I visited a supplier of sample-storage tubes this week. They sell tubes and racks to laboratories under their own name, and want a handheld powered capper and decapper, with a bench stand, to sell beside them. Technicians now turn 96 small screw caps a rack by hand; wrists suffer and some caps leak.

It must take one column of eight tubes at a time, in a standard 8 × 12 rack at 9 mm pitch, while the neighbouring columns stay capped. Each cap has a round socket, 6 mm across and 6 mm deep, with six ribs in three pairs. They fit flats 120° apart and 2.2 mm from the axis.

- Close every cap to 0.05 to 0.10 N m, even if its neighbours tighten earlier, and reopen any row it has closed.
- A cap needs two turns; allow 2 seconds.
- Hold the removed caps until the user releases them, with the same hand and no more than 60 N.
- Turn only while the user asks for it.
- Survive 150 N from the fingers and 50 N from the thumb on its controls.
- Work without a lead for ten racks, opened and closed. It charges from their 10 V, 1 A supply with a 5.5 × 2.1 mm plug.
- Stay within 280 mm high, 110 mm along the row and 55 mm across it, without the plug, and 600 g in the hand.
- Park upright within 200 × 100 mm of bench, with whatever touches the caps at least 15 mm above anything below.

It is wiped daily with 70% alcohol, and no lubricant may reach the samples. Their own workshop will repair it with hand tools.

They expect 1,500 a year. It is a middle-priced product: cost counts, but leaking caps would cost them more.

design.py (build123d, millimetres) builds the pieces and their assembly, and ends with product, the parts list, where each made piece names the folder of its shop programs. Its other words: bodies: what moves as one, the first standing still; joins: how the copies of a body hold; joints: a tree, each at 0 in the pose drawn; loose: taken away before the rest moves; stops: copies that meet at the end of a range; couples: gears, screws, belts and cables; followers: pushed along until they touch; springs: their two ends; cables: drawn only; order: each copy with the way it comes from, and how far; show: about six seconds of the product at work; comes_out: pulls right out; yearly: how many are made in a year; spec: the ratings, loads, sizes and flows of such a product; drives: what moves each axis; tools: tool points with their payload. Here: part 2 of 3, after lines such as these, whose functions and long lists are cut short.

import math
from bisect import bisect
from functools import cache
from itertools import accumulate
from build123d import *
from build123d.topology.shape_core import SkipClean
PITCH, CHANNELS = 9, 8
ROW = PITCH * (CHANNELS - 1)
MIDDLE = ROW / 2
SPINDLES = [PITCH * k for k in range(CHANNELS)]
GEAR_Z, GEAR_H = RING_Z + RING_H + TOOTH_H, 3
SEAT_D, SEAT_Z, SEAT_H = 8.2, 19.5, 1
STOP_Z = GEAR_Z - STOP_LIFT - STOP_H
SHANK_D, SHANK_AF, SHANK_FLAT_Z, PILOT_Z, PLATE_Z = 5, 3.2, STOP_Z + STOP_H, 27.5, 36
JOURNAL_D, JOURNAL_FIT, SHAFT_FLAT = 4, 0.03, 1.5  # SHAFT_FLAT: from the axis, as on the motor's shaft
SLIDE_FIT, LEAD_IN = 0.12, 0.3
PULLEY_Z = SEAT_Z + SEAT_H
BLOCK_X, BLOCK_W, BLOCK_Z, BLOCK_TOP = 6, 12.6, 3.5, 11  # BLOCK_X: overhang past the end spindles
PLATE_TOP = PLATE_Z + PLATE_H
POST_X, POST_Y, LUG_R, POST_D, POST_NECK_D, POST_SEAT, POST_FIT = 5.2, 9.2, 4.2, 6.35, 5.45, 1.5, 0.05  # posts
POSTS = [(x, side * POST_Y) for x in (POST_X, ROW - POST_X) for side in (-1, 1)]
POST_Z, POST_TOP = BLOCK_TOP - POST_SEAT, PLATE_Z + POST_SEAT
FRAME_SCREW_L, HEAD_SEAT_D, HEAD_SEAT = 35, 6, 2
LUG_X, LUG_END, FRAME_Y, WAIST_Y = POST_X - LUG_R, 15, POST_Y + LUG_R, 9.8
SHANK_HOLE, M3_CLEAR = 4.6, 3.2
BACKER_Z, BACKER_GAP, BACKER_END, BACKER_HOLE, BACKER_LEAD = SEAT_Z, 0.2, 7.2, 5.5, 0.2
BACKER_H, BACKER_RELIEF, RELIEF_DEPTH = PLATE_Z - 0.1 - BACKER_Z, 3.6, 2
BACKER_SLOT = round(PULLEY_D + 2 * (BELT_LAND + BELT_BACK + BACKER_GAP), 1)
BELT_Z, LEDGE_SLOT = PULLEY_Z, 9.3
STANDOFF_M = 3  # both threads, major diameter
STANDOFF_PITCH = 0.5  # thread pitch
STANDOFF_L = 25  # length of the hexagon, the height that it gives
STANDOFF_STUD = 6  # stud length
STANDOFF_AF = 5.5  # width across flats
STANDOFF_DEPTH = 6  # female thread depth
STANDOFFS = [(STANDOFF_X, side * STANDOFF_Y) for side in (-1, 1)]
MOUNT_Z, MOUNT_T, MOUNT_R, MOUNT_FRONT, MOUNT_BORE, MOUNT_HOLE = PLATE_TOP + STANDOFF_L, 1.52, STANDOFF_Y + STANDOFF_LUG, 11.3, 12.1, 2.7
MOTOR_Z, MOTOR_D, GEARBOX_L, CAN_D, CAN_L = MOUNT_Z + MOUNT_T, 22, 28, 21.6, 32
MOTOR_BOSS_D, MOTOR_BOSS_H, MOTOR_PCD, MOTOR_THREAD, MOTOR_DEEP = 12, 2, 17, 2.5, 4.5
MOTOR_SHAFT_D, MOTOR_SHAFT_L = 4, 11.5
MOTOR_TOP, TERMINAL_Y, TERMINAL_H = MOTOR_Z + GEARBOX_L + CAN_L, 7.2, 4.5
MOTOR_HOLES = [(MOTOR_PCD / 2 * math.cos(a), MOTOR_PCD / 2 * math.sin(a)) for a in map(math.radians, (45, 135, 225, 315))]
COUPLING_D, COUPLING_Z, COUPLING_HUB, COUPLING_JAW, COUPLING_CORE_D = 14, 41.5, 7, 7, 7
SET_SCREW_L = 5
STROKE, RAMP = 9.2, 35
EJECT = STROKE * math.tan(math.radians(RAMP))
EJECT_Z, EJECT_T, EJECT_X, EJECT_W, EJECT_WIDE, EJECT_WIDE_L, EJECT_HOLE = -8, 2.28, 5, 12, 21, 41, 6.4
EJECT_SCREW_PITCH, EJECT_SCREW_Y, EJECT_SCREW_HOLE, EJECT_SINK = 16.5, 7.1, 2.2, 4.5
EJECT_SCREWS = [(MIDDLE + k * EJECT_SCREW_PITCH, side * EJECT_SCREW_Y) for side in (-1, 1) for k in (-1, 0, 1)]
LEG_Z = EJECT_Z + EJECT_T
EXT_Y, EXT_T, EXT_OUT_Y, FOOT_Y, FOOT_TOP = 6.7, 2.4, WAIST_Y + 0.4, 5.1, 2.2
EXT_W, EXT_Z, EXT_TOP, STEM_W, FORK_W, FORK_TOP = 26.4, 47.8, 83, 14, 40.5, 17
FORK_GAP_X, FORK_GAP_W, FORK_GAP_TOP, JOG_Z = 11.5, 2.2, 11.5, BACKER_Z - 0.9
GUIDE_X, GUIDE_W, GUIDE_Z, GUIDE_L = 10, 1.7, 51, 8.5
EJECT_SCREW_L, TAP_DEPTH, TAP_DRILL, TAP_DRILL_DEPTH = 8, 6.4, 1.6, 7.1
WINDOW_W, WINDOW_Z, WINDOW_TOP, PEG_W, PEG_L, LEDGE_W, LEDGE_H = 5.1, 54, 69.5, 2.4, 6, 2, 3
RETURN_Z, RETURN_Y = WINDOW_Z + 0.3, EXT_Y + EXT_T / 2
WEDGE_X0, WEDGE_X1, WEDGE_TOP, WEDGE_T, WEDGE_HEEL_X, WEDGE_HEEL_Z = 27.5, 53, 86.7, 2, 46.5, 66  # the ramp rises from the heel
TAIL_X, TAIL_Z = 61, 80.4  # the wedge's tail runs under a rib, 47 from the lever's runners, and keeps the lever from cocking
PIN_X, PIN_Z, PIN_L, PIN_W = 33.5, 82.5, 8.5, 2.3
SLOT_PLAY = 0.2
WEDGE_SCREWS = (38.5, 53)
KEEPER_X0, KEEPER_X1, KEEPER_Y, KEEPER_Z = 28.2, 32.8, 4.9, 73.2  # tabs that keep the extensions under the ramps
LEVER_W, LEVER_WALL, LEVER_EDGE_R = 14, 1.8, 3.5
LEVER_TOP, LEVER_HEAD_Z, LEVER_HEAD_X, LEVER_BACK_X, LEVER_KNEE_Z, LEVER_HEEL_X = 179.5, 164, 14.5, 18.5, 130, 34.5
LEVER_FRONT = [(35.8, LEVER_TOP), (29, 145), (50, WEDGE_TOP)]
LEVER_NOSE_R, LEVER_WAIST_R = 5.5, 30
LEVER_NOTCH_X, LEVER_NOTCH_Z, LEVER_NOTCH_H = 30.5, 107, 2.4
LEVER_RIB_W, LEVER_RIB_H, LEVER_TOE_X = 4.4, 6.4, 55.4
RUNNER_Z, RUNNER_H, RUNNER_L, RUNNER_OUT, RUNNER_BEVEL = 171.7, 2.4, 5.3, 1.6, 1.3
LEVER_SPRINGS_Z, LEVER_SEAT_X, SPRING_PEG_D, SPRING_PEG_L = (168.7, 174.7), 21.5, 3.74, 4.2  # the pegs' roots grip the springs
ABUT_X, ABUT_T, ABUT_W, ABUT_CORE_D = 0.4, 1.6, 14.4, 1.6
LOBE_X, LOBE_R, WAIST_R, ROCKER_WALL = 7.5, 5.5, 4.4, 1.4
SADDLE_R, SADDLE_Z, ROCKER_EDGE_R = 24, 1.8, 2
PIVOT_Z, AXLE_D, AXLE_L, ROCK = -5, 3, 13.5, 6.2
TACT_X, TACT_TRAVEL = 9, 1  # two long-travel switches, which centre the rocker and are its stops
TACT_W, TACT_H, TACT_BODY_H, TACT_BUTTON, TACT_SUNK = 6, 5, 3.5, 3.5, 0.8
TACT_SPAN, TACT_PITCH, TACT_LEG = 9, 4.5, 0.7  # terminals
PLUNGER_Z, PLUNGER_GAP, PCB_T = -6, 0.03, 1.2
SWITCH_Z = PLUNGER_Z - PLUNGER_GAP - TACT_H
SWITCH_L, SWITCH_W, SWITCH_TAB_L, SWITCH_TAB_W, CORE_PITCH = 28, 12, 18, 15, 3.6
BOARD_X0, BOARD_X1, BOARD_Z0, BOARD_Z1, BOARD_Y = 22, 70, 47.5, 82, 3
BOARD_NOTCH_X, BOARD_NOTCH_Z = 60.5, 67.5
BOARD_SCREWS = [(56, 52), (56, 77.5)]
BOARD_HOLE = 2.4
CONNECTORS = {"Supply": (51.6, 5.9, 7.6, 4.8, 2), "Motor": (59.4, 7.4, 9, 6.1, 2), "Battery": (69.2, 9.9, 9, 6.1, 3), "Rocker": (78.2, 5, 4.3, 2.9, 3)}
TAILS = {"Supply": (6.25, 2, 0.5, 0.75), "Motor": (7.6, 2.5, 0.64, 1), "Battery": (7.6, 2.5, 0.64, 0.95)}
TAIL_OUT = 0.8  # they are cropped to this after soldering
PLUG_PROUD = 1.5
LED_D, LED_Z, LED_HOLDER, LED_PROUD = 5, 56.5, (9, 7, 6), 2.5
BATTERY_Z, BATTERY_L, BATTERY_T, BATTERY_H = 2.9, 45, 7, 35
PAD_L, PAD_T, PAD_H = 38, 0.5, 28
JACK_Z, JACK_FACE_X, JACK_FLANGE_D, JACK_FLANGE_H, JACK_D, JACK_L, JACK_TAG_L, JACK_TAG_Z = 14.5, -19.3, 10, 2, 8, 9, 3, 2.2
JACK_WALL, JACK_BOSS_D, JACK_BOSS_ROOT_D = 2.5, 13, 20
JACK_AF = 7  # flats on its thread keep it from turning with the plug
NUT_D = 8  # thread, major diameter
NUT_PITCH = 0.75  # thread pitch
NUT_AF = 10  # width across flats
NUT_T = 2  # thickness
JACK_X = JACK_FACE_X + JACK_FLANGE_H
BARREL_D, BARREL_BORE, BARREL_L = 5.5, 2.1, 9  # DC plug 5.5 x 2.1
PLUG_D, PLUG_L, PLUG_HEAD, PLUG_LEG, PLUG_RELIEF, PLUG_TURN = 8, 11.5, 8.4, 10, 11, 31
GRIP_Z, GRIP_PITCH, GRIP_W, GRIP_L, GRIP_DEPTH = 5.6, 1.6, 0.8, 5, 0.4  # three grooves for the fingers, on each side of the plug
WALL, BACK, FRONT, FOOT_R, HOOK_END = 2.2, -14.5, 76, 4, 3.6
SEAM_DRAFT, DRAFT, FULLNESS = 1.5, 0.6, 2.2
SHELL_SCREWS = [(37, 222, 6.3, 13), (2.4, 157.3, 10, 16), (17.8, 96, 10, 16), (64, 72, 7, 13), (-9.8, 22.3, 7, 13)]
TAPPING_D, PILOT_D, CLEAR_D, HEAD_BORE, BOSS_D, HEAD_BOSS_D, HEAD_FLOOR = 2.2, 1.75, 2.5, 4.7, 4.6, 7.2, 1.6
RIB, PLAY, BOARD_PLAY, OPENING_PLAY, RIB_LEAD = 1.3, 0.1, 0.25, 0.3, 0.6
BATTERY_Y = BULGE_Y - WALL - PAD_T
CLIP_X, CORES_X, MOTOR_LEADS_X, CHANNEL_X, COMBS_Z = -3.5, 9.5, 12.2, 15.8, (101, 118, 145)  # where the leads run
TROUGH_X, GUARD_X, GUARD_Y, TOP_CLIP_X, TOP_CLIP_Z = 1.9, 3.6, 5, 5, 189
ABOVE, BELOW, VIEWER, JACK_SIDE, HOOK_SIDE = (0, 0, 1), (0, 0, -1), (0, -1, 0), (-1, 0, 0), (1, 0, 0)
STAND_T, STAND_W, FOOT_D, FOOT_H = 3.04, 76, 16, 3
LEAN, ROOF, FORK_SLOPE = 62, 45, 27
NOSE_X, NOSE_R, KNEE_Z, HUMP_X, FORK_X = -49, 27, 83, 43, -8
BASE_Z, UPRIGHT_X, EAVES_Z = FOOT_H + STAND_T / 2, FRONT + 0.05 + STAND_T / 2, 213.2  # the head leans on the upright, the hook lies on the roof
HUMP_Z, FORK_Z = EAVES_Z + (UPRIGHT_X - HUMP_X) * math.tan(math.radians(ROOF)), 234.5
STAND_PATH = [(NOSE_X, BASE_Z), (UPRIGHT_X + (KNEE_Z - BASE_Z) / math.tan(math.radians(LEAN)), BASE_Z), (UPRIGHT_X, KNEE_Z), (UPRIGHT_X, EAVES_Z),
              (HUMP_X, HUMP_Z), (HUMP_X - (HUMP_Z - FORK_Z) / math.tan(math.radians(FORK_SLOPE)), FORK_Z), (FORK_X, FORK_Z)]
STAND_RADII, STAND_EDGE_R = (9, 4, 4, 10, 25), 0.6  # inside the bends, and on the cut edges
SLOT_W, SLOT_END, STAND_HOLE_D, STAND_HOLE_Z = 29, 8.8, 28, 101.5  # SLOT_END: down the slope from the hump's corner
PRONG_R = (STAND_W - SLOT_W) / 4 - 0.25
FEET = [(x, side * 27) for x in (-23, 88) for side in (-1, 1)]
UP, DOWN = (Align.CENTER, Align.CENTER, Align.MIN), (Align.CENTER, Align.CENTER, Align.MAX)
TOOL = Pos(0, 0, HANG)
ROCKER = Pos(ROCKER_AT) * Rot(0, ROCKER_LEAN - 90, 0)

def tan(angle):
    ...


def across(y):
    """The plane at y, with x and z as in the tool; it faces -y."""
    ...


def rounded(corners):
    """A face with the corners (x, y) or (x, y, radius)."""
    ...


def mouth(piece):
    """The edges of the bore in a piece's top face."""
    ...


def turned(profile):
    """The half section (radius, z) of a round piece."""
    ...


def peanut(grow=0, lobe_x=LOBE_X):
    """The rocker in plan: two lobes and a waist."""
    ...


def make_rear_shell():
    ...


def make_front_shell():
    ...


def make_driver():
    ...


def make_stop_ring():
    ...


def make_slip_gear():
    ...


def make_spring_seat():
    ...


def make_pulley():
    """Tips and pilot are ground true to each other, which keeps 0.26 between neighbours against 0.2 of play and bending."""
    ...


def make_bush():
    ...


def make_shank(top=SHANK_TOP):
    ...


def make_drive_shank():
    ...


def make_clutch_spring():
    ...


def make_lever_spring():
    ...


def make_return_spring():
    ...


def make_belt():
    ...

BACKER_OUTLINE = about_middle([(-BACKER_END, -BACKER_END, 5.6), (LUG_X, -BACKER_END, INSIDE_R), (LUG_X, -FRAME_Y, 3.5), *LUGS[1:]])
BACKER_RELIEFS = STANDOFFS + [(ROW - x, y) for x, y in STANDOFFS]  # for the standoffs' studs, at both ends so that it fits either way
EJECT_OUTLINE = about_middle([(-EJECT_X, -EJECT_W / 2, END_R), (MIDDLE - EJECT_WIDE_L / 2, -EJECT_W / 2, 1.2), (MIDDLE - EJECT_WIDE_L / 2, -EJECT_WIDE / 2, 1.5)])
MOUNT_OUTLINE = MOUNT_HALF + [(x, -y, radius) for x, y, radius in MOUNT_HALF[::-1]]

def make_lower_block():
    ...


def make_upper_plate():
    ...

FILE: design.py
def make_belt_backer():
    with BuildPart() as backer:
        extrude(rounded(BACKER_OUTLINE), BACKER_H)
        for width, depth in ((BACKER_SLOT, BACKER_Z + BACKER_H - BELT_Z), (LEDGE_SLOT, BACKER_H)):
            with BuildSketch(Plane.XY.offset(BACKER_H)):
                with Locations((MIDDLE, 0)):
                    SlotCenterToCenter(ROW, width)
            extrude(amount=-depth, mode=Mode.SUBTRACT)
        chamfer(mouth(backer), BACKER_LEAD)
        chamfer(backer.faces().sort_by(Axis.Z)[0].inner_wires()[0].edges(), LEAD_IN)
        with Locations(*POSTS):
            Hole(BACKER_HOLE / 2)
        with Locations(*[(x, y, BACKER_H) for x, y in BACKER_RELIEFS]):
            Hole(BACKER_RELIEF / 2, RELIEF_DEPTH)
    return backer.part


def make_post():
    with BuildPart() as pillar:
        Cylinder(POST_D / 2, BACKER_Z - POST_Z, align=UP)
        Cylinder(POST_NECK_D / 2, POST_TOP - POST_Z, align=UP)
        levels = pillar.edges().filter_by(GeomType.CIRCLE).group_by(Axis.Z)
        chamfer(levels[0] + levels[-1], LEAD_IN)
        Hole(M3_CLEAR / 2)
    return pillar.part


def make_standoff():
    with BuildPart() as standoff:
        Cylinder(0.59 * STANDOFF_AF, STANDOFF_L, align=UP)
        chamfer(standoff.edges().filter_by(GeomType.CIRCLE), 0.08 * STANDOFF_AF)  # turned ends, which cut the hexagon's corners
        with BuildSketch():
            RegularPolygon(STANDOFF_AF / 2, 6, major_radius=False, rotation=30)
        extrude(amount=STANDOFF_L, mode=Mode.INTERSECT)
        with Locations((0, 0, STANDOFF_L)):
            Cylinder(STANDOFF_M / 2, STANDOFF_DEPTH, align=DOWN, mode=Mode.SUBTRACT)  # female thread, at its major diameter
        Cylinder(STANDOFF_M / 2 - 0.65 * STANDOFF_PITCH, 1.5 * STANDOFF_PITCH, align=DOWN)  # undercut
        with Locations((0, 0, -1.5 * STANDOFF_PITCH)):
            Cylinder(STANDOFF_M / 2, STANDOFF_STUD - 1.5 * STANDOFF_PITCH, align=DOWN)  # stud
        chamfer(standoff.edges().group_by(Axis.Z)[0], 0.6 * STANDOFF_PITCH)
    return standoff.part


# ================================================================ Motor and coupling; the motor's face lies on z = 0

def make_gearbox():
    with BuildPart() as box:
        Cylinder(MOTOR_D / 2, GEARBOX_L, align=UP)
        chamfer(box.edges().filter_by(GeomType.CIRCLE), 0.4)
        Cylinder(MOTOR_BOSS_D / 2, MOTOR_BOSS_H, align=DOWN)
        with Locations(*MOTOR_HOLES):
            Cylinder(MOTOR_THREAD / 2, MOTOR_DEEP, align=UP, mode=Mode.SUBTRACT)
        Cylinder(MOTOR_SHAFT_D / 2 + 0.02, 16, mode=Mode.SUBTRACT)
    return box.part


def make_motor_can():
    with BuildPart() as can:
        with Locations((0, 0, GEARBOX_L)):
            Cylinder(CAN_D / 2, CAN_L, align=UP)
        fillet(can.edges().group_by(Axis.Z)[-1], 0.7)
        with Locations((0, 0, GEARBOX_L + CAN_L)):
            Cylinder(3.5, 2, align=UP)  # rear bush
            with Locations((0, TERMINAL_Y), (0, -TERMINAL_Y)):
                Box(2, 0.5, TERMINAL_H, align=UP)
    return can.part


def make_motor_shaft():
    with BuildPart() as shaft:
        with Locations((0, 0, -MOTOR_SHAFT_L)):
            Cylinder(MOTOR_SHAFT_D / 2, MOTOR_SHAFT_L + 8, align=UP)
        chamfer(shaft.edges().group_by(Axis.Z)[0], 0.4)
        with Locations((SHAFT_FLAT + 1, 0, -MOTOR_SHAFT_L)):
            Box(2, MOTOR_SHAFT_D, 8, align=UP, mode=Mode.SUBTRACT)
    return shaft.part


def make_motor_plate():
    with BuildPart() as plate:
        extrude(rounded(MOUNT_OUTLINE), MOUNT_T)
        Hole(MOUNT_BORE / 2)
        with Locations(*MOTOR_HOLES):
            Hole(MOUNT_HOLE / 2)
        with Locations(*STANDOFFS):
            Hole(M3_CLEAR / 2)
    return plate.part


def coupling_sectors(turns, angle):
    """Sectors of the ring that jaws and spider share."""
    with BuildSketch() as sketch:
        with PolarLocations(0, len(turns), start_angle=turns[0]):
            Polygon((0, 0), (COUPLING_D, -COUPLING_D * tan(angle / 2)), (COUPLING_D, COUPLING_D * tan(angle / 2)), align=None)
        Circle(COUPLING_D / 2, mode=Mode.INTERSECT)
        Circle(COUPLING_CORE_D / 2, mode=Mode.SUBTRACT)
    return sketch.sketch


def make_coupling_hub(jaws):
    """The flat of its D-bore carries the torque; the set screw, opposite, presses the shaft's flat onto it."""
    with BuildPart() as hub:
        Cylinder(COUPLING_D / 2, COUPLING_HUB, align=UP)
        chamfer(hub.edges().group_by(Axis.Z)[0], 0.4)
        extrude(Pos(0, 0, COUPLING_HUB) * coupling_sectors(jaws, 45), COUPLING_JAW - 0.5, dir=(0, 0, 1))
        with BuildSketch():
            Circle(MOTOR_SHAFT_D / 2)
            split(bisect_by=Plane.YZ.offset(SHAFT_FLAT), keep=Keep.BOTTOM)
        extrude(amount=COUPLING_HUB, mode=Mode.SUBTRACT)
        with Locations(Plane.YZ * Pos(0, COUPLING_HUB / 2)):
            Cylinder(3 / 2, COUPLING_D, align=DOWN, mode=Mode.SUBTRACT)  # M3
    return hub.part


def make_spider():
    with BuildPart() as spider:
        extrude(coupling_sectors((45, 135, 225, 315), 45), COUPLING_JAW, dir=(0, 0, 1))
        Cylinder(COUPLING_CORE_D / 2, COUPLING_JAW, align=UP)
    return spider.part


# ================================================================ Ejector

def ramp_x(z):
    return WEDGE_HEEL_X - (z - WEDGE_HEEL_Z) / tan(RAMP)


def ramp_z(x):
    return WEDGE_HEEL_Z + (WEDGE_HEEL_X - x) * tan(RAMP)


def extension_side():
    """Half outlines (y, z) of the extension's inner and outer face, from the foot up."""
    inner = [(FOOT_Y, LEG_Z - 1), (FOOT_Y, FOOT_TOP - 1), (EXT_Y, FOOT_TOP), (EXT_Y, JOG_Z - 3.5), (EXT_OUT_Y, JOG_Z), (EXT_OUT_Y, EXT_Z),
             (EXT_Y, EXT_Z + 0.3), (EXT_Y, EXT_TOP + 1)]
    outer = [(EXT_Y + EXT_T, LEG_Z - 1), (EXT_Y + EXT_T, JOG_Z - 5), (EXT_OUT_Y + EXT_T, JOG_Z - 1.5), (EXT_OUT_Y + EXT_T, EXT_Z + 1.6),
             (EXT_Y + EXT_T, EXT_Z + 3.4), (EXT_Y + EXT_T, EXT_TOP + 1)]
    return inner, outer


def extension_blank():
    """The rear extension as it is moulded, without its tapped holes."""
    x0, x1 = MIDDLE - EXT_W / 2, MIDDLE + EXT_W / 2
    right = [(MIDDLE + FORK_W / 2, LEG_Z - 2), (MIDDLE + FORK_W / 2, FORK_TOP, 6), (MIDDLE + STEM_W / 2, FORK_TOP, 2), (MIDDLE + STEM_W / 2, EXT_Z, 2), (x1, EXT_Z, 3)]
    outline = right + [(x1, ramp_z(x1), 0.5), (ramp_x(EXT_TOP), EXT_TOP, 2), (x0, EXT_TOP, 1)] + [(ROW - x, *rest) for x, *rest in right[::-1]]
    inner, outer = extension_side()
    with BuildPart() as extension:
        with BuildSketch(across(EXT_OUT_Y + EXT_T)):
            add(rounded(outline))
            offset(amount=(EXT_OUT_Y - EXT_Y) * tan(DRAFT))
        extrude(amount=EXT_OUT_Y + EXT_T - FOOT_Y + 1, taper=DRAFT)
        extrude(Plane.YZ * rounded(inner + outer[::-1]), ROW, mode=Mode.INTERSECT)
        split(bisect_by=Plane.XY.offset(LEG_Z))
        with BuildSketch(across(FOOT_Y - 0.5)):  # between the legs
            with Locations(*[(MIDDLE + s * FORK_GAP_X, 0) for s in (-1, 1)]):
                SlotOverall(2 * FORK_GAP_TOP, FORK_GAP_W, rotation=90)
        extrude(amount=-6, taper=DRAFT, mode=Mode.SUBTRACT)
        with BuildSketch(across(EXT_Y)):  # guide slots, whose ends are the stops
            with Locations(*[(MIDDLE + s * GUIDE_X, GUIDE_Z + (GUIDE_L + EJECT) / 2) for s in (-1, 1)]):
                SlotOverall(GUIDE_L + EJECT + 0.04, GUIDE_W + SLOT_PLAY, rotation=90)
        extrude(amount=-EXT_OUT_Y, mode=Mode.SUBTRACT)
        with BuildSketch(across(EXT_Y)):  # window of the return spring, with its peg and the notch for the shell's ledge
            with Locations((MIDDLE, WINDOW_TOP)):
                Rectangle(WINDOW_W, WINDOW_TOP - WINDOW_Z, align=(Align.CENTER, Align.MAX))
                Rectangle(LEDGE_W + 2 * OPENING_PLAY, WINDOW_TOP - RETURN_Z + LEDGE_H + OPENING_PLAY, align=(Align.CENTER, Align.MAX))
                Rectangle(PEG_W, PEG_L, align=(Align.CENTER, Align.MAX), mode=Mode.SUBTRACT)
        extrude(amount=-EXT_OUT_Y, mode=Mode.SUBTRACT)
    return extension.part


def make_rear_extension():
    with BuildPart() as extension:
        add(extension_blank())
        with Locations(*[(x, y, LEG_Z) for x, y in EJECT_SCREWS if y > 0]):
            Cylinder(2 / 2, TAP_DEPTH, align=UP, mode=Mode.SUBTRACT)  # M2
            Cylinder(TAP_DRILL / 2, TAP_DRILL_DEPTH, align=UP, mode=Mode.SUBTRACT)
    return extension.part


def make_front_extension():
    with BuildPart() as extension:
        add(mirror(make_rear_extension(), Plane.XZ, mode=Mode.PRIVATE))
    return extension.part


def make_eject_plate():
    with BuildPart() as plate:
        extrude(rounded(EJECT_OUTLINE), EJECT_T)
        with Locations(*[(x, 0) for x in SPINDLES]):
            Hole(EJECT_HOLE / 2)
        with Locations(*[Pos(x, y) * Rot(180, 0, 0) for x, y in EJECT_SCREWS]):
            CounterSinkHole(EJECT_SCREW_HOLE / 2, EJECT_SINK / 2, counter_sink_angle=90)
    return plate.part


def wedge_slot():
    """The level slot, whose ends are the lever's stops."""
    with BuildSketch() as slot:
        with Locations((PIN_X + (PIN_L + STROKE) / 2, PIN_Z)):
            SlotOverall(PIN_L + STROKE + 0.04, PIN_W + SLOT_PLAY)
    return slot.sketch


WEDGE_UNDERSIDE = [(WEDGE_X0, ramp_z(WEDGE_X0)), (WEDGE_HEEL_X, WEDGE_HEEL_Z), (WEDGE_X1 - 1, WEDGE_HEEL_Z), (WEDGE_X1, TAIL_Z), (TAIL_X, TAIL_Z)]
WEDGE_SIDE = WEDGE_UNDERSIDE + [(TAIL_X - (WEDGE_TOP - TAIL_Z) * tan(DRAFT), WEDGE_TOP), (WEDGE_X0 + (WEDGE_TOP - ramp_z(WEDGE_X0)) * tan(DRAFT), WEDGE_TOP)]


def keepers(out):
    """The two tabs under the wedge's nose, from KEEPER_Y to out."""
    with BuildPart() as tabs:
        with BuildSketch(Plane.XY.offset(WEDGE_TOP - WEDGE_T)):
            with Locations(*[((KEEPER_X0 + KEEPER_X1) / 2, s * (KEEPER_Y + out) / 2) for s in (-1, 1)]):
                Rectangle(KEEPER_X1 - KEEPER_X0, out - KEEPER_Y)
        extrude(amount=KEEPER_Z - WEDGE_TOP + WEDGE_T, taper=DRAFT)
    return tabs.part


def make_wedge():
    lean = (WEDGE_TOP - WEDGE_HEEL_Z) * tan(DRAFT)
    half = [(EXT_Y - 0.1, WEDGE_TOP - WEDGE_T), (EXT_Y - 0.1 + lean, WEDGE_HEEL_Z - 1), (EXT_Y + EXT_T, WEDGE_HEEL_Z - 1), (EXT_Y + EXT_T - lean, WEDGE_TOP)]
    with BuildPart() as wedge:
        extrude(Plane.YZ * rounded(half + [(-y, z) for y, z in half[::-1]]), TAIL_X + 1)
        add(keepers(EXT_Y + EXT_T / 2))
        extrude(Plane.XZ * rounded(WEDGE_SIDE), FRAME_Y, both=True, mode=Mode.INTERSECT)
        add(keepers(EXT_Y - 0.15))
        extrude(Plane.XZ * wedge_slot(), FRAME_Y, both=True, mode=Mode.SUBTRACT)
        with Locations(*[(x, 0, WEDGE_TOP) for x in WEDGE_SCREWS]):
            Hole(2.4 / 2)
    return wedge.part


def lever_body(inset):
    """The lever's outside, or with inset its hollow, both drawn on past its open back."""
    (x0, z0), waist, (x2, z2) = LEVER_FRONT
    rear, half, rise = LEVER_HEAD_X - 5, LEVER_W / 2 - inset, tan(DRAFT)
    floor = [(x2, z2), (rear, z2 - (x2 - rear) * rise * bool(inset))]
    with BuildPart() as body:
        with BuildSketch(Plane.XZ):
            add(rounded([(rear, z0 + (x0 - rear) * rise), (x0, z0, LEVER_NOSE_R), (*waist, LEVER_WAIST_R), *floor]))
            offset(amount=-inset)
        extrude(amount=LEVER_W, both=True)
        extrude(rounded([(0, half + LEVER_HEAD_X * rise), (0, -half - LEVER_HEAD_X * rise), (60, -half + (60 - LEVER_HEAD_X) * rise), (60, half - (60 - LEVER_HEAD_X) * rise)]),
                LEVER_TOP + 5, mode=Mode.INTERSECT)
        fillet([e for e in body.edges() if abs(e.center().Y) > 1 and e.center().X > rear + inset + 1 and e.center().Z > z2 + inset + 1], LEVER_EDGE_R - inset)
    return body.part


def lever_behind():
    """What lies behind the lever's open back, with the notch that passes the wires' rib."""
    back = [(LEVER_HEAD_X, LEVER_TOP + 20), (LEVER_HEAD_X, LEVER_HEAD_Z + 0.3), (LEVER_BACK_X, LEVER_HEAD_Z, 3.5), (LEVER_BACK_X, LEVER_KNEE_Z, LEVER_WAIST_R),
            (LEVER_HEEL_X, WEDGE_TOP), (LEVER_HEEL_X, WEDGE_TOP - 20), (-10, WEDGE_TOP - 20), (-10, LEVER_TOP + 20)]
    with BuildPart() as behind:
        extrude(Plane.XZ * rounded(back), 2 * LEVER_W, both=True)
        with BuildSketch(Plane.YZ.offset(LEVER_NOTCH_X - 8)):
            with Locations((0, LEVER_NOTCH_Z)):
                Rectangle(4 * LEVER_W, LEVER_NOTCH_H + 0.2)
        extrude(amount=8, taper=1)
    return behind.part


def spring_peg(x, z, toward):
    return Solid.make_cone(SPRING_PEG_D / 2, SPRING_PEG_D / 2 - LEAD_IN, SPRING_PEG_L, Plane((x, 0, z), z_dir=toward))


@cache
def lever_hollow():
    with BuildPart() as hollow:
        add(lever_body(LEVER_WALL))
        for width, x, z0, z1 in ((1.4, LEVER_SEAT_X, LEVER_HEAD_Z, LEVER_TOP + 2), (LEVER_RIB_W, LEVER_HEEL_X + 1, WEDGE_TOP - 2, WEDGE_TOP + LEVER_RIB_H)):
            with BuildSketch(Plane.YZ.offset(x + 18)):  # the springs' web, and the rib that takes the wedge's screws
                with Locations((0, (z0 + z1) / 2)):
                    Rectangle(width + 18 * tan(DRAFT), z1 - z0)
            extrude(amount=-18, taper=DRAFT, mode=Mode.SUBTRACT)
        for z in LEVER_SPRINGS_Z:
            add(spring_peg(LEVER_SEAT_X, z, JACK_SIDE), mode=Mode.SUBTRACT)
            add(Solid.make_cone(SPRING_PEG_D / 2, SPRING_PEG_D / 2 + 14 * tan(DRAFT), 14, Plane((LEVER_SEAT_X, 0, z), z_dir=HOOK_SIDE)), mode=Mode.SUBTRACT)
    return hollow.part


def lever_pilots():
    return [Solid.make_cone(PILOT_D / 2 + 0.02, PILOT_D / 2 - 0.04, 5.3, Plane((x, 0, WEDGE_TOP))) for x in WEDGE_SCREWS]


def make_lever():
    with BuildPart() as lever:
        add(lever_body(0))
        with BuildSketch(Plane.YZ.offset(LEVER_HEAD_X)):  # runners
            with Locations((0, RUNNER_Z)):
                Rectangle(LEVER_W + 2 * RUNNER_OUT, RUNNER_H)
        extrude(amount=RUNNER_L, taper=DRAFT)
        chamfer([e for e in lever.edges() if abs(e.center().Y) > LEVER_W / 2 + RUNNER_BEVEL and e.center().X > LEVER_HEAD_X + RUNNER_L - 1], RUNNER_BEVEL)
        add(lever_hollow(), mode=Mode.SUBTRACT)
        with BuildSketch(Plane.YZ.offset(LEVER_TOE_X - 10)):  # the toe, on which the wedge's tail is screwed
            with Locations((0, WEDGE_TOP)):
                Rectangle(LEVER_RIB_W + 20 * tan(DRAFT), 2 * LEVER_RIB_H)
        extrude(amount=10, taper=DRAFT)
        split(bisect_by=Plane.XY.offset(WEDGE_TOP))
        add(lever_behind(), mode=Mode.SUBTRACT)
        add(lever_pilots(), mode=Mode.SUBTRACT)
    return lever.part


def make_abutment():
    with BuildPart() as abutment:
        with BuildSketch(Plane.YZ.offset(ABUT_X)):
            with Locations((0, (LEVER_HEAD_Z + LEVER_TOP) / 2)):
                RectangleRounded(ABUT_W, LEVER_TOP - LEVER_HEAD_Z, 1)
        extrude(amount=ABUT_T)
        chamfer(abutment.faces().sort_by(Axis.X)[0].edges(), RIB_LEAD)
        for z in LEVER_SPRINGS_Z:  # pegs, cored from behind
            add(spring_peg(ABUT_X + ABUT_T, z, HOOK_SIDE))
            add(Solid.make_cone(ABUT_CORE_D / 2, ABUT_CORE_D / 2 - SPRING_PEG_L * tan(1), SPRING_PEG_L, Plane((ABUT_X, 0, z), z_dir=HOOK_SIDE)), mode=Mode.SUBTRACT)
    return abutment.part


# ================================================================ Rocker, boards and electrics

def rocker_body(inset):
    """The rocker's outside, or with inset its hollow."""
    with BuildPart() as body:
        extrude(Pos(0, 0, PIVOT_Z) * peanut(-inset), 14, dir=(0, 0, 1), taper=1)
        with Locations((0, 0, SADDLE_Z + SADDLE_R)):
            Cylinder(SADDLE_R + inset, 4 * LOBE_R, rotation=(90, 0, 0), mode=Mode.SUBTRACT)
        fillet([e for e in body.edges() if e.bounding_box().min.Z > PIVOT_Z + 1], ROCKER_EDGE_R - inset)
    return body.part


def make_rocker():
    with BuildPart() as webs:
        with BuildSketch(Plane.XY.offset(PIVOT_Z)):
            with Locations((-TACT_X, 0), (0, 0), (TACT_X, 0)):
                Rectangle(1.2, 2 * LOBE_R)
        extrude(amount=12, taper=-DRAFT)
        add(rocker_body(ROCKER_WALL / 2), mode=Mode.INTERSECT)
    with BuildPart() as rocker:
        add(rocker_body(0))
        add(rocker_body(ROCKER_WALL), mode=Mode.SUBTRACT)
        add(webs.part)
        with BuildSketch(Plane.XY.offset(PIVOT_Z)):  # plungers
            with Locations((-TACT_X, 0), (TACT_X, 0)):
                Rectangle(1.2, TACT_BUTTON)
        extrude(amount=PLUNGER_Z - PIVOT_Z, taper=DRAFT)
        stub = AXLE_L / 2 - WAIST_R + ROCKER_WALL - 0.2
        with Locations(*[(0, s * (AXLE_L - stub) / 2, PIVOT_Z) for s in (-1, 1)]):
            Cylinder(AXLE_D / 2, stub, rotation=(90, 0, 0))
    return rocker.part


SWITCH_OUTLINE = [(sx * x, sy * y, 0.6) for sx, sy, order in ((-1, -1, 1), (1, -1, -1), (1, 1, 1), (-1, 1, -1))
                  for x, y in [(SWITCH_L / 2, SWITCH_W / 2), (SWITCH_TAB_L / 2, SWITCH_W / 2), (SWITCH_TAB_L / 2, SWITCH_TAB_W / 2)][::order]]
BOARD_OUTLINE = [(BOARD_X0, BOARD_Z0, 1), (BOARD_X1 - 4, BOARD_Z0), (BOARD_X1, BOARD_Z0 + 4), (BOARD_X1, BOARD_NOTCH_Z, 1), (BOARD_NOTCH_X, BOARD_NOTCH_Z, 2),
                 (BOARD_NOTCH_X, BOARD_Z1, 1), (BOARD_X0, BOARD_Z1, 1)]


def make_switch_board():
    with BuildPart() as board:
        extrude(rounded(SWITCH_OUTLINE), PCB_T)
    return board.part


def tails(name):
    """The places of a socket's tails, from the middle of its mouth."""
    (back, pitch, *_), count = TAILS[name], CONNECTORS[name][4]
    return [(back, (k - (count - 1) / 2) * pitch) for k in range(count)]

def make_main_board():
    with BuildPart() as board:
        extrude(rounded(BOARD_OUTLINE), PCB_T)
        with Locations(*BOARD_SCREWS):
            Hole(BOARD_HOLE / 2)
        for name, (*_, hole) in TAILS.items():
            with Locations(*[(BOARD_X0 + x, CONNECTORS[name][0] + y) for x, y in tails(name)]):
                Hole(hole / 2)
    return board.part


def make_switch():
    side = TACT_W / 2
    leg = [(side - 0.3, 1), (side - 0.3, 1.3), (side + 0.7, 1.3), (side + 0.7, 0.3), (TACT_SPAN / 2, 0.3), (TACT_SPAN / 2, 0), (side + 0.4, 0), (side + 0.4, 1)]
    with BuildPart() as body:
        Box(TACT_W, TACT_W, TACT_BODY_H - 0.4, align=UP)
        Box(TACT_W - 0.3, TACT_W - 0.3, TACT_BODY_H, align=UP)  # the steel cover
        with Locations((0, 0, TACT_BODY_H)):
            with GridLocations(0.76 * TACT_W, 0.76 * TACT_W, 2, 2):
                Cylinder(0.07 * TACT_W, 0.2, align=UP)  # the pegs that rivet it on
            Cylinder(TACT_BUTTON / 2 + 0.1, TACT_SUNK + TACT_TRAVEL, align=DOWN, mode=Mode.SUBTRACT)
        for y in (-TACT_PITCH / 2, TACT_PITCH / 2):
            with BuildSketch(Plane.XZ.offset(y)):
                with BuildLine():
                    Polyline(*leg, close=True)
                make_face()
                mirror(about=Plane.YZ)
            extrude(amount=TACT_LEG / 2, both=True)
    return body.part


def make_switch_button():
    with BuildPart() as button:
        with Locations((0, 0, TACT_H)):
            Cylinder(TACT_BUTTON / 2, TACT_H - TACT_BODY_H + TACT_SUNK, align=DOWN)
        chamfer(button.faces().sort_by(Axis.Z)[-1].edges(), 0.15)
    return button.part


def connector_plug_section(name):
    """A plug's section across its wires, with the rib that keys it."""
    _, width, depth, high, _ = CONNECTORS[name]
    with BuildSketch(Plane.YZ) as sketch:
        with Locations((0, high / 2)):
            Rectangle(width - 1.2, high - 1.2)
        with Locations((width / 5, high - 0.6)):
            Rectangle(0.8, 1.2)
    return sketch.sketch


def make_socket(name):
    """A side-entry socket on z = 0, its mouth at x = 0."""
    _, width, depth, high, _ = CONNECTORS[name]
    with BuildPart() as socket:
        Box(depth, width, high, align=(Align.MIN, Align.CENTER, Align.MIN))
        extrude(connector_plug_section(name), 0.65 * depth, dir=(1, 0, 0), mode=Mode.SUBTRACT)
        if name in TAILS:
            with Locations(*tails(name)):
                Box(TAILS[name][2], TAILS[name][2], PCB_T + TAIL_OUT, align=DOWN)
    return socket.part


def make_connector_plug(name):
    with BuildPart() as plug:
        extrude(Pos(-PLUG_PROUD, 0, 0) * connector_plug_section(name), PLUG_PROUD + 0.65 * CONNECTORS[name][2], dir=(1, 0, 0))
    return plug.part


def make_lamp():
    """A 5 mm LED in a right-angle holder on z = 0, the holder's face at x = 0."""
    reach = FRONT + LED_PROUD - BOARD_X1
    with BuildPart() as lamp:
        Box(*LED_HOLDER, align=(Align.MAX, Align.CENTER, Align.MIN))
        with Locations(Plane.YZ * Pos(0, BOARD_Y)):
            Cylinder(LED_D / 2, reach, align=UP)
        fillet(lamp.edges().sort_by(Axis.X)[-1], LED_D / 2 - 0.2)
    return lamp.part


def make_battery():
    with BuildPart() as battery:
        Box(BATTERY_L, BATTERY_T, BATTERY_H, align=(Align.CENTER, Align.MAX, Align.MIN))
        fillet(battery.edges(), 1.5)
    return battery.part


def make_battery_pad():
    with BuildPart() as pad:
        Box(PAD_L, PAD_T, PAD_H, align=(Align.CENTER, Align.MIN, Align.CENTER))
    return pad.part


def make_jack():
    """Panel socket 5.5 x 2.1; its flange seats on z = 0."""
    with BuildPart() as jack:
        Cylinder(JACK_FLANGE_D / 2, JACK_FLANGE_H, align=UP)
        with BuildSketch():
            Circle(JACK_D / 2)
            Rectangle(JACK_AF, JACK_D + 1, mode=Mode.INTERSECT)
        extrude(amount=-JACK_L)
        with Locations((0, 0, JACK_FLANGE_H)):
            Cylinder(BARREL_D / 2, BARREL_L, align=DOWN, mode=Mode.SUBTRACT)
            Cylinder(BARREL_BORE / 2, BARREL_L, align=DOWN)
        with Locations(*[(s * JACK_TAG_Z, 0, -JACK_L) for s in (-1, 1)]):
            Box(0.4, 1.8, JACK_TAG_L, align=DOWN)
    return jack.part


def make_jack_nut():
    r, c = NUT_D / 2, 0.2 * NUT_PITCH  # thread drawn at its major diameter, with a small lead-in
    rise = 0.052 * NUT_AF  # the corners are turned off at 30 degrees on the outer face
    with BuildPart() as nut:
        with BuildSketch(Plane.XZ):
            with BuildLine():
                Polyline((r + c, 0), (0.58 * NUT_AF, 0), (0.58 * NUT_AF, NUT_T - rise), (0.49 * NUT_AF, NUT_T), (r + c, NUT_T), (r, NUT_T - c), (r, c), close=True)
            make_face()
        revolve(axis=Axis.Z)
        with BuildSketch():
            RegularPolygon(NUT_AF / 2, 6, major_radius=False)
        extrude(amount=NUT_T, mode=Mode.INTERSECT)
    return nut.part


def make_dc_plug():
    """Right-angle plug; its shoulder lies on z = 0 and its lead leaves along +x."""
    with BuildPart() as plug:
        Cylinder(BARREL_D / 2, BARREL_L, align=DOWN)
        Cylinder(BARREL_BORE / 2, BARREL_L, align=DOWN, mode=Mode.SUBTRACT)
        Cylinder(PLUG_D / 2, PLUG_L, align=UP)
        with BuildPart(mode=Mode.PRIVATE) as head:
            extrude(Plane.XZ * rounded([(-PLUG_HEAD / 2, 2), (PLUG_HEAD / 2, 2), (PLUG_HEAD / 2 + 0.5, PLUG_L - PLUG_HEAD / 2), (PLUG_LEG, PLUG_L - PLUG_HEAD / 2 + 0.5),
                                        (PLUG_LEG, PLUG_L + PLUG_HEAD / 2 - 0.5), (-PLUG_HEAD / 2, PLUG_L + PLUG_HEAD / 2)]), PLUG_HEAD / 2, both=True)
            fillet(head.edges(), 1.2)
        add(head.part)
        with Locations(*[(0, s * PLUG_HEAD / 2, GRIP_Z + k * GRIP_PITCH) for s in (-1, 1) for k in (-1, 0, 1)]):
            Box(GRIP_L, 2 * GRIP_DEPTH, GRIP_W, mode=Mode.SUBTRACT)
        with Locations(Plane.YZ.offset(PLUG_LEG) * Pos(0, PLUG_L)):
            Cone(2.7, 1.9, PLUG_RELIEF, align=UP)
            for k in range(4):  # ribs of the strain relief
                with Locations((0, 0, 1.2 + 2.6 * k)):
                    Cylinder(3.2 - 0.22 * k, 1.7, align=UP)
    return plug.part


# ================================================================ Stand

def sharp(edge, piece):
    """Whether the two faces of the piece that share the edge meet at an angle."""
    normals = [face.normal_at(edge @ 0.5) for face in piece.faces() if any(edge.is_same(e) for e in face.edges())]
    return len(normals) == 2 and normals[0].get_angle(normals[1]) > 45


def make_stand():
    slope = Plane((HUMP_X, 0, HUMP_Z), x_dir=(-1, 0, -tan(FORK_SLOPE)), z_dir=(-tan(FORK_SLOPE), 0, 1))
    with BuildPart() as stand:
        with BuildSketch(Plane.XZ):
            with BuildLine():
                FilletPolyline(*STAND_PATH, radius=[r + STAND_T / 2 for r in STAND_RADII])
            trace(line_width=STAND_T)
        extrude(amount=STAND_W / 2, both=True)
        with BuildSketch(slope):  # the slot that takes the neck
            with Locations((SLOT_END + 40, 0)):
                SlotOverall(80, SLOT_W)
        extrude(amount=20, both=True, mode=Mode.SUBTRACT)
        tips = stand.edges().filter_by(Axis.Z)
        fillet([e for e in tips if abs(e.center().X - FORK_X) < 0.01], PRONG_R)
        fillet([e for e in stand.edges().filter_by(Axis.Z) if abs(e.center().X - NOSE_X) < 0.01], NOSE_R)
        with Locations(Plane.YZ.offset(UPRIGHT_X) * Pos(0, STAND_HOLE_Z)):
            Cylinder(STAND_HOLE_D / 2, 3 * STAND_T, mode=Mode.SUBTRACT)
        fillet([e for e in stand.edges() if sharp(e, stand.part)], STAND_EDGE_R)
    return stand.part


def make_foot():
    with BuildPart() as foot:
        Cone(0.42 * FOOT_D, FOOT_D / 2, FOOT_H, align=DOWN)
    return foot.part


# ================================================================ Screws; the face that bears, or the top of a sunk one, lies on z = 0

def make_screw(d, length, head_d, head_h, socket, edge):
    with BuildPart() as screw:
        Cylinder(head_d / 2, head_h, align=UP)
        fillet(screw.edges().sort_by(Axis.Z)[-1], edge)
        Cylinder(d / 2, length, align=DOWN)
        chamfer(screw.edges().sort_by(Axis.Z)[0], 0.12 * d)
        with BuildSketch(Plane.XY.offset(head_h)):
            RegularPolygon(socket / 2, 6, major_radius=False)
        extrude(amount=-0.55 * head_h, mode=Mode.SUBTRACT)
    return screw.part


def make_tapping_screw(length):
    with BuildPart() as screw:
        revolve(turned([(0, -length), (0.2, -length), (TAPPING_D / 2, 1.8 - length), (TAPPING_D / 2, 0), (2.1, 0), (2.1, 1.8, 0.9), (0, 1.8)]), Axis.Z)
        with BuildSketch(Plane.XY.offset(1.8)):
            Rectangle(2.2, 0.5)
            Rectangle(0.5, 2.2)
        extrude(amount=-1, mode=Mode.SUBTRACT)
    return screw.part


def make_countersunk_screw():
    with BuildPart() as screw:
        revolve(turned([(0, -EJECT_SCREW_L), (0.8, -EJECT_SCREW_L), (1, 0.2 - EJECT_SCREW_L), (1, -1.24), (2.24, 0), (0, 0)]), Axis.Z)
        with BuildSketch():
            RegularPolygon(1.3 / 2, 6, major_radius=False)
        extrude(amount=-0.8, mode=Mode.SUBTRACT)
    return screw.part


def make_set_screw():
    with BuildPart() as screw:
        Cylinder(3 / 2, SET_SCREW_L, align=DOWN)
        chamfer(screw.edges().sort_by(Axis.Z)[0], 0.35)
        with BuildSketch():
            RegularPolygon(1.5 / 2, 6, major_radius=False)
        extrude(amount=-2, mode=Mode.SUBTRACT)
    return screw.part


# ================================================================ Assembly

def at(x=0, y=0, z=0):
    """A place in the tool."""
    return TOOL * Pos(x, y, z)


TO_BACK, TO_FRONT, TO_VIEWER, FLIP = Rot(0, -90, 0), Rot(0, 90, 0), Rot(90, 0, 0), Rot(180, 0, 0)  # where a piece's +z points
ON_BOARD = at(y=BOARD_Y) * TO_VIEWER
ON_ROCKER = TOOL * ROCKER
ON_MOTOR = at(z=MOTOR_Z)
ON_SPINDLES = [at(x) for x in SPINDLES]
ON_PLUG = at(JACK_FACE_X, 0, JACK_Z) * TO_BACK * Rot(0, 0, 90 - PLUG_TURN)
COUPLING_TOP = COUPLING_Z + 2 * COUPLING_HUB + COUPLING_JAW

if __name__ == "__main__":
    driver, slip_gear, clutch_spring, spring_seat = make_driver(), make_slip_gear(), make_clutch_spring(), make_spring_seat()
    shank, stop_ring, pulley, bush = make_shank(), make_stop_ring(), make_pulley(), make_bush()
    pillar, standoff, foot = make_post(), make_standoff(), make_foot()
    lever_spring, return_spring, switch, button = make_lever_spring(), make_return_spring(), make_switch(), make_switch_button()
    frame_screw, mount_screw = (make_screw(3, length, 5.5, 3, 2.5, 0.3) for length in (FRAME_SCREW_L, 6))
    motor_screw = make_screw(2.5, 5, 4.7, 1.4, 1.5, 1.15)
    tapping = {length: make_tapping_screw(length) for length in (6.5, 13, 16)}
    eject_screw, set_screw = make_countersunk_screw(), make_set_screw()
    on_edge = {name: ON_BOARD * Pos(BOARD_X0, sizes[0]) for name, sizes in CONNECTORS.items()}
    assembly = Compound(children=[
        TOOL * make_rear_shell(),  # Rear shell-1
        TOOL * make_front_shell(),  # Front shell-1
        *[at(x, -seat, z) * TO_VIEWER * tapping[length] for x, z, seat, length in SHELL_SCREWS if length == 13],  # Shell screw
        *[at(x, -seat, z) * TO_VIEWER * tapping[length] for x, z, seat, length in SHELL_SCREWS if length == 16],  # Neck screw
        at(z=BLOCK_Z) * make_lower_block(),  # Lower block-1
        *[at(x, y, POST_Z) * pillar for x, y in POSTS],  # Post
        at(z=BACKER_Z) * make_belt_backer(),  # Belt backer-1
        at(z=PLATE_Z) * make_upper_plate(),  # Upper plate-1
        *[at(x, 0, PLATE_Z) * bush for x in SPINDLES],  # Bush
        *[at(x, y, PLATE_TOP - HEAD_SEAT) * frame_screw for x, y in POSTS],  # Frame screw
        *[place * driver for place in ON_SPINDLES],  # Driver
        ON_SPINDLES[0] * make_drive_shank(),  # Drive shank-1
        *[place * shank for place in ON_SPINDLES[1:]],  # Shank
        *[place * Pos(0, 0, STOP_Z) * stop_ring for place in ON_SPINDLES],  # Stop ring
        *[place * Pos(0, 0, GEAR_Z) * slip_gear for place in ON_SPINDLES],  # Slip gear
        *[place * Pos(0, 0, GEAR_Z + GEAR_H) * clutch_spring for place in ON_SPINDLES],  # Clutch spring
        *[place * Pos(0, 0, SEAT_Z) * spring_seat for place in ON_SPINDLES],  # Spring seat
        *[place * Pos(0, 0, PULLEY_Z) * pulley for place in ON_SPINDLES],  # Pulley
        at(z=BELT_Z) * make_belt(),  # Belt-1
        at(z=COUPLING_Z) * make_coupling_hub((0, 180)),  # Lower hub-1
        at(z=COUPLING_Z + COUPLING_HUB) * make_spider(),  # Spider-1
        at(z=COUPLING_TOP) * FLIP * make_coupling_hub((90, 270)),  # Upper hub-1
        at((JOURNAL_FIT - JOURNAL_D) / 2 - SET_SCREW_L, 0, COUPLING_Z + COUPLING_HUB / 2) * TO_BACK * set_screw,  # Set screw-1
        at(-MOTOR_SHAFT_D / 2 - SET_SCREW_L, 0, COUPLING_TOP - COUPLING_HUB / 2) * TO_BACK * set_screw,  # Set screw-2
        *[at(x, y, PLATE_TOP) * standoff for x, y in STANDOFFS],  # Motor standoff
        *[at(x, y, MOTOR_Z) * mount_screw for x, y in STANDOFFS],  # Mount screw
        ON_MOTOR * make_gearbox(),  # Gearbox-1
        ON_MOTOR * make_motor_can(),  # Motor-1
        ON_MOTOR * make_motor_shaft(),  # Motor shaft-1
        at(z=MOUNT_Z) * make_motor_plate(),  # Motor plate-1
        *[at(x, y, MOUNT_Z) * FLIP * motor_screw for x, y in MOTOR_HOLES],  # Motor screw
        TOOL * make_front_extension(),  # Front extension-1
        TOOL * make_rear_extension(),  # Rear extension-1
        *[at(MIDDLE, side * RETURN_Y, RETURN_Z) * return_spring for side in (-1, 1)],  # Return spring
        at(z=EJECT_Z) * make_eject_plate(),  # Eject plate-1
        *[at(x, y, EJECT_Z) * FLIP * eject_screw for x, y in EJECT_SCREWS],  # Eject screw
        TOOL * make_lever(),  # Eject lever-1
        TOOL * make_wedge(),  # Wedge-1
        *[at(x, 0, WEDGE_TOP - WEDGE_T) * FLIP * tapping[6.5] for x in WEDGE_SCREWS],  # Wedge screw
        *[at(ABUT_X + ABUT_T, 0, z) * TO_FRONT * lever_spring for z in LEVER_SPRINGS_Z],  # Lever spring
        TOOL * make_abutment(),  # Spring abutment-1
        ON_ROCKER * make_rocker(),  # Rocker-1
        ON_ROCKER * Pos(0, 0, SWITCH_Z - PCB_T) * make_switch_board(),  # Switch board-1
        *[ON_ROCKER * Pos(side * TACT_X, 0, SWITCH_Z) * Rot(0, 0, 90) * switch for side in (1, -1)],  # Switch
        *[ON_ROCKER * Pos(side * TACT_X, 0, SWITCH_Z) * button for side in (1, -1)],  # Switch button
        ON_BOARD * Pos(0, 0, -PCB_T) * make_main_board(),  # Main board-1
        *[ON_BOARD * Pos(x, z) * tapping[6.5] for x, z in BOARD_SCREWS],  # Board screw
        ON_BOARD * Pos(BOARD_X1, LED_Z) * make_lamp(),  # Lamp-1
        on_edge["Supply"] * make_socket("Supply"),  # Supply socket-1
        on_edge["Supply"] * make_connector_plug("Supply"),  # Supply plug-1
        on_edge["Motor"] * make_socket("Motor"),  # Motor socket-1
        on_edge["Motor"] * make_connector_plug("Motor"),  # Motor plug-1
        on_edge["Battery"] * make_socket("Battery"),  # Battery socket-1
        on_edge["Battery"] * make_connector_plug("Battery"),  # Battery plug-1
        on_edge["Rocker"] * make_socket("Rocker"),  # Rocker socket-1
        on_edge["Rocker"] * make_connector_plug("Rocker"),  # Rocker plug-1
        at(MIDDLE, BATTERY_Y, BATTERY_Z) * make_battery(),  # Battery-1
        at(MIDDLE, BATTERY_Y, BATTERY_Z + BATTERY_H / 2) * make_battery_pad(),  # Battery pad-1
        at(JACK_X, 0, JACK_Z) * TO_BACK * make_jack(),  # Jack-1
        at(JACK_X + JACK_WALL, 0, JACK_Z) * TO_FRONT * Rot(0, 0, 30) * make_jack_nut(),  # Jack nut-1
        ON_PLUG * make_dc_plug(),  # DC plug-1
        make_stand(),  # Stand-1
        *[Pos(x, y, FOOT_H) * foot for x, y in FEET],  # Foot
    ])


# ================================================================ Product

def made(folder, material, finish, **more):
    return {"folder": folder, "material": material, "finish": finish, **more}


def bought(name, material, finish, grams, **more):
    return {"bought": name, "material": material, "finish": finish, "grams": grams, **more}


def thread(male, d, pitch, start, end):
    return {"male": male, "d": d, "pitch": pitch, "from": list(start), "to": list(end)}


def copies(name, count):
    return [f"{name}-{k}" for k in range(1, count + 1)]


def point(x=0, y=0, z=0, frame=TOOL):
    return list((frame * Pos(x, y, z)).position)


def way(x, y, z, frame):
    return list((frame * Pos(x, y, z)).position - frame.position)


def wire(d, colour, *route):
    """A lead in the tool, through (place, direction) pairs."""
    return {"d": d, "finish": colour + " plastic", "through": [["tool", point(*place), list(direction)] for place, direction in route]}


def put(names, direction=None, travel=None):
    step = {"put": [names] if isinstance(names, str) else names}
    return step | {"from": list(direction), "travel": travel} if direction else step


def group(name, *steps):
    return {"group": name, "steps": list(steps)}


GEARMOTOR = "planetary gear motor 22 mm, 84:1, 7.4 V, 125 rpm unloaded, 0.7 N m at 1.7 A"
COUPLING = "jaw coupling 14 x 21, two D-bores 4 x 3.5, 92 Shore A spider, 1.2 N m"
TACT = "long-travel tactile switch 6 x 6 x 5, surface mount, 1 mm travel, 3.5 N"
PLUGS = {"Supply": "JST PH connector, 2 ways, side entry, 2 A", "Motor": "JST XH connector, 2 ways, side entry, 3 A",
         "Battery": "JST XH connector, 3 ways, side entry, 3 A", "Rocker": "JST SH connector, 3 ways, side entry, 1 A"}
NUMBERS = range(1, CHANNELS + 1)
SHANKS = ["Drive shank-1", *copies("Shank", CHANNELS - 1)]
STACK = ("Pulley", "Spring seat", "Clutch spring", "Slip gear", "Stop ring")  # what each shank carries, from the top
ROCKER_OUT, PLUG_OUT = way(0, 0, 1, ON_ROCKER), way(1, 0, 0, ON_PLUG)
PLUG_FACE = BOARD_X0 - PLUG_PROUD
WIRE_Y = {name: BOARD_Y - sizes[3] / 2 for name, sizes in CONNECTORS.items()}
WIRE_Z = {name: sizes[0] for name, sizes in CONNECTORS.items()}
ROCKER_CABLE = [((21.5, 3, 203), (-0.6, 0.3, -1)), ((12, 8.4, 198), (-1, 0.3, -0.35)), *[((TOP_CLIP_X, 9.2, TOP_CLIP_Z + dz), BELOW) for dz in (1.5, -1)],
                *[(((TROUGH_X + GUARD_X) / 2, y, z), BELOW) for y, z in ((9.1, LEVER_TOP + 1.5), (9.6, RUNNER_Z), (9.9, LEVER_HEAD_Z - 0.4))], ((6.1, 10, 158.9), (0.9, 0, -1)),
                *[((CORES_X, 10.1, z), BELOW) for z in (151, *COMBS_Z[::-1], 98)], ((12.9, 10.2, 89), (0.5, -0.2, -0.8))]
LEAD = [((-50, 33, 78), (-1, 0.5, 0.3)), ((-91, 45, 79), (-1, 0.25, -0.1)), ((-137, 55, 69), (-1, 0.1, -0.6)), ((-162, 55, 33), (-0.65, 0, -1)),
        ((-194, 55, 3.5), (-1, 0, -0.45)), ((-213, 56, 1.1), (-1, 0.15, 0)), ((-235, 63, 1.1), (-1, 0.4, 0))]

product = {
    "name": "Handheld 8-channel tube decapper with stand",
    "yearly": 1500,
    "pieces": {
        "Front shell": made("front_shell", "ABS", "#f4f4f6 plastic"),
        "Rear shell": made("rear_shell", "ABS", "#f4f4f6 plastic"),
        "Rocker": made("rocker", "ABS", "black plastic"),
        "Eject lever": made("eject_lever", "acetal (POM)", "black plastic"),
        "Spring abutment": made("spring_abutment", "acetal (POM)", "white plastic"),
        "Wedge": made("wedge", "PA6", "white plastic"),
        "Front extension": made("front_extension", "acetal (POM)", "#dcdcdc plastic"),
        "Rear extension": made("rear_extension", "acetal (POM)", "#dcdcdc plastic"),
        "Eject plate": made("eject_plate", "aluminium 5052-H32", "aluminium"),
        "Lower block": made("lower_block", "aluminium 6061-T6", "aluminium"),
        "Upper plate": made("upper_plate", "aluminium 6061-T6", "aluminium"),
        "Post": made("post", "aluminium 6061-T6", "aluminium"),
        "Belt backer": made("belt_backer", "acetal (POM)", "white plastic"),
        "Driver": made("driver", "stainless steel 420", "stainless steel"),
        "Slip gear": made("slip_gear", "stainless steel 420", "stainless steel"),
        "Shank": made("shank", "stainless steel 420", "stainless steel"),
        "Drive shank": made("drive_shank", "stainless steel 420", "stainless steel"),
        "Stop ring": made("stop_ring", "brass C360", "brass"),
        "Spring seat": made("spring_seat", "acetal (POM)", "white plastic"),
        "Pulley": made("pulley", "stainless steel 316", "stainless steel"),
        "Clutch spring": made("clutch_spring", "stainless spring steel 301", "stainless steel"),
        "Lever spring": made("lever_spring", "stainless spring steel 301", "stainless steel"),
        "Return spring": made("return_spring", "stainless spring steel 301", "stainless steel"),
        "Motor plate": made("motor_plate", "stainless steel 304", "stainless steel"),
        "Main board": made("main_board", "FR4", "green plastic"),
        "Switch board": made("switch_board", "FR4", "green plastic"),
        "Stand": made("stand", "aluminium 5052-H32", "#b4b6ba paint"),
        "Gearbox": bought(GEARMOTOR, "steel", "steel", 46, threads=[thread(False, MOTOR_THREAD, 0.45, (x, y, 0), (x, y, MOTOR_DEEP)) for x, y in MOTOR_HOLES]),
        "Motor": bought(GEARMOTOR, "zinc steel", "zinc steel", 48),
        "Motor shaft": bought(GEARMOTOR, "steel C45", "steel", 2),
        **{name: bought(COUPLING, "aluminium", "aluminium", 3.5, threads=[thread(False, 3, 0.5, (-COUPLING_D / 2, 0, COUPLING_HUB / 2), (-MOTOR_SHAFT_D / 2, 0, COUPLING_HUB / 2))])
           for name in ("Lower hub", "Upper hub")},
        "Spider": bought(COUPLING, "polyurethane", "orange rubber", 0.8),
        "Belt": bought("timing belt round-tooth 3 mm, 15 wide, endless, 156 long, 52 teeth, high-power grade, 220 N working pull", "rubber", "black rubber", 5.1, flexible=True),
        "Bush": bought("sintered bronze bush 4 x 8 x 4", "sintered bronze SINT-A50, oil-soaked", "bronze", 1),
        "Motor standoff": bought("male-female hexagon standoff M3 x 25 + 6, 5.5 across flats, brass", "brass", "brass", 5.57,
                                 threads=[thread(True, STANDOFF_M, STANDOFF_PITCH, (0, 0, -1.5 * STANDOFF_PITCH), (0, 0, -STANDOFF_STUD)),
                                          thread(False, STANDOFF_M, STANDOFF_PITCH, (0, 0, STANDOFF_L), (0, 0, STANDOFF_L - STANDOFF_DEPTH))]),
        "Switch": bought(TACT, "pa6", "black plastic", 0.25),
        "Switch button": bought(TACT, "pom", "grey plastic", 0.025),
        **{f"{name} {part}": bought(unit, "pa6", "white plastic", 0.3) for name, unit in PLUGS.items() for part in ("socket", "plug")},
        "Lamp": bought("LED 5 mm green 20 mA in a right-angle holder", "epoxy", "green plastic", 0.6),
        "Battery": bought("protected lithium polymer pack 2S, 7.4 V, 300 mAh, 15 C, 45 x 35 x 7, with balancer and thermistor", "lithium polymer", "#3a62b0 plastic", 19),
        "Battery pad": bought("double-sided adhesive foam pad 38 x 28 x 0.5", "foam", "dark grey foam", 0.2),
        "Jack": bought("DC barrel socket, panel 5.5 x 2.1, M8 x 0.75 with flats, 24 V 2 A", "pa6 and brass", "black plastic", 1.8, threads=[thread(True, JACK_D, 0.75, (0, 0, 0), (0, 0, -7))]),
        "Jack nut": bought("thin panel nut M8x0.75, hexagon 10, 2 thick, brass", "brass", "nickel", 0.69, threads=[thread(False, JACK_D, 0.75, (0, 0, 0), (0, 0, NUT_T))]),
        "DC plug": bought("right-angle DC plug 5.5 x 2.1, moulded on the lead of a 10 V 1 A plug-in power supply", "pvc and brass", "black plastic", 4),
        "Shell screw": {"bought": "TAPPING 2.2x13", "finish": "stainless steel"},
        "Neck screw": {"bought": "TAPPING 2.2x16", "finish": "stainless steel"},
        "Wedge screw": {"bought": "TAPPING 2.2x6.5"},
        "Board screw": {"bought": "TAPPING 2.2x6.5"},
        "Frame screw": {"bought": "ISO4762 M3x35"},
        "Mount screw": {"bought": "ISO4762 M3x6"},
        "Motor screw": {"bought": "ISO7380 M2.5x5"},
        "Eject screw": {"bought": "ISO10642 M2x8", "finish": "stainless steel"},
        "Set screw": {"bought": "ISO4026 M3x5"},
        "Foot": {"bought": "FOOT 16x3", "finish": "black rubber"},
    },
    "bodies": {
        "stand": ["Stand-1", *copies("Foot", 4)],
        "tool": [*(f"{name}-1" for name in ("Rear shell", "Front shell", "Lower block", "Upper plate", "Belt", "Belt backer", "Gearbox", "Motor", "Motor plate",
                                           "Spring abutment", "Switch board", "Main board", "Lamp", "Battery", "Battery pad", "Jack", "Jack nut")),
                 *(copy for name, count in (("Shell screw", 3), ("Neck screw", 2), ("Post", 4), ("Bush", CHANNELS), ("Frame screw", 4), ("Motor standoff", 2),
                                            ("Mount screw", 2), ("Motor screw", 4), ("Return spring", 2), ("Lever spring", 2), ("Switch", 2), ("Board screw", 2))
                   for copy in copies(name, count)),
                 *(f"{name} {part}-1" for name in PLUGS for part in ("socket", "plug"))],
        **{f"spindle {k}": [shank, *(f"{name}-{k}" for name in STACK if name != "Slip gear")]
           + ["Lower hub-1", "Spider-1", "Upper hub-1", "Motor shaft-1", *copies("Set screw", 2)] * (k == 1) for k, shank in zip(NUMBERS, SHANKS)},
        **{f"slip gear {k}": [f"Slip gear-{k}"] for k in NUMBERS},
        **{f"driver {k}": [f"Driver-{k}"] for k in NUMBERS},
        "lever": ["Eject lever-1", "Wedge-1", *copies("Wedge screw", 2)],
        "ejector": ["Eject plate-1", "Front extension-1", "Rear extension-1", *copies("Eject screw", 6)],
        "rocker": ["Rocker-1"],
        "open button": ["Switch button-1"],
        "close button": ["Switch button-2"],
        "plug": ["DC plug-1"],
    },
    # The set, motor, mount and frame screws and the standoffs go in with medium thread locker, which has no join here
    "joins": [
        *[[name, "Upper plate-1", "press"] for name in copies("Bush", CHANNELS)],
        *[[name, shank, "press"] for name, shank in zip(copies("Stop ring", CHANNELS), SHANKS)],
        *[[name, "Switch board-1", "solder"] for name in copies("Switch", 2)],
        *[[name, "Main board-1", "solder"] for name in ["Lamp-1", *(f"{name} socket-1" for name in PLUGS)]],
        *[["Battery pad-1", name, "glue"] for name in ("Battery-1", "Rear shell-1")],
        *[[name, "Stand-1", "glue"] for name in copies("Foot", 4)],
    ],
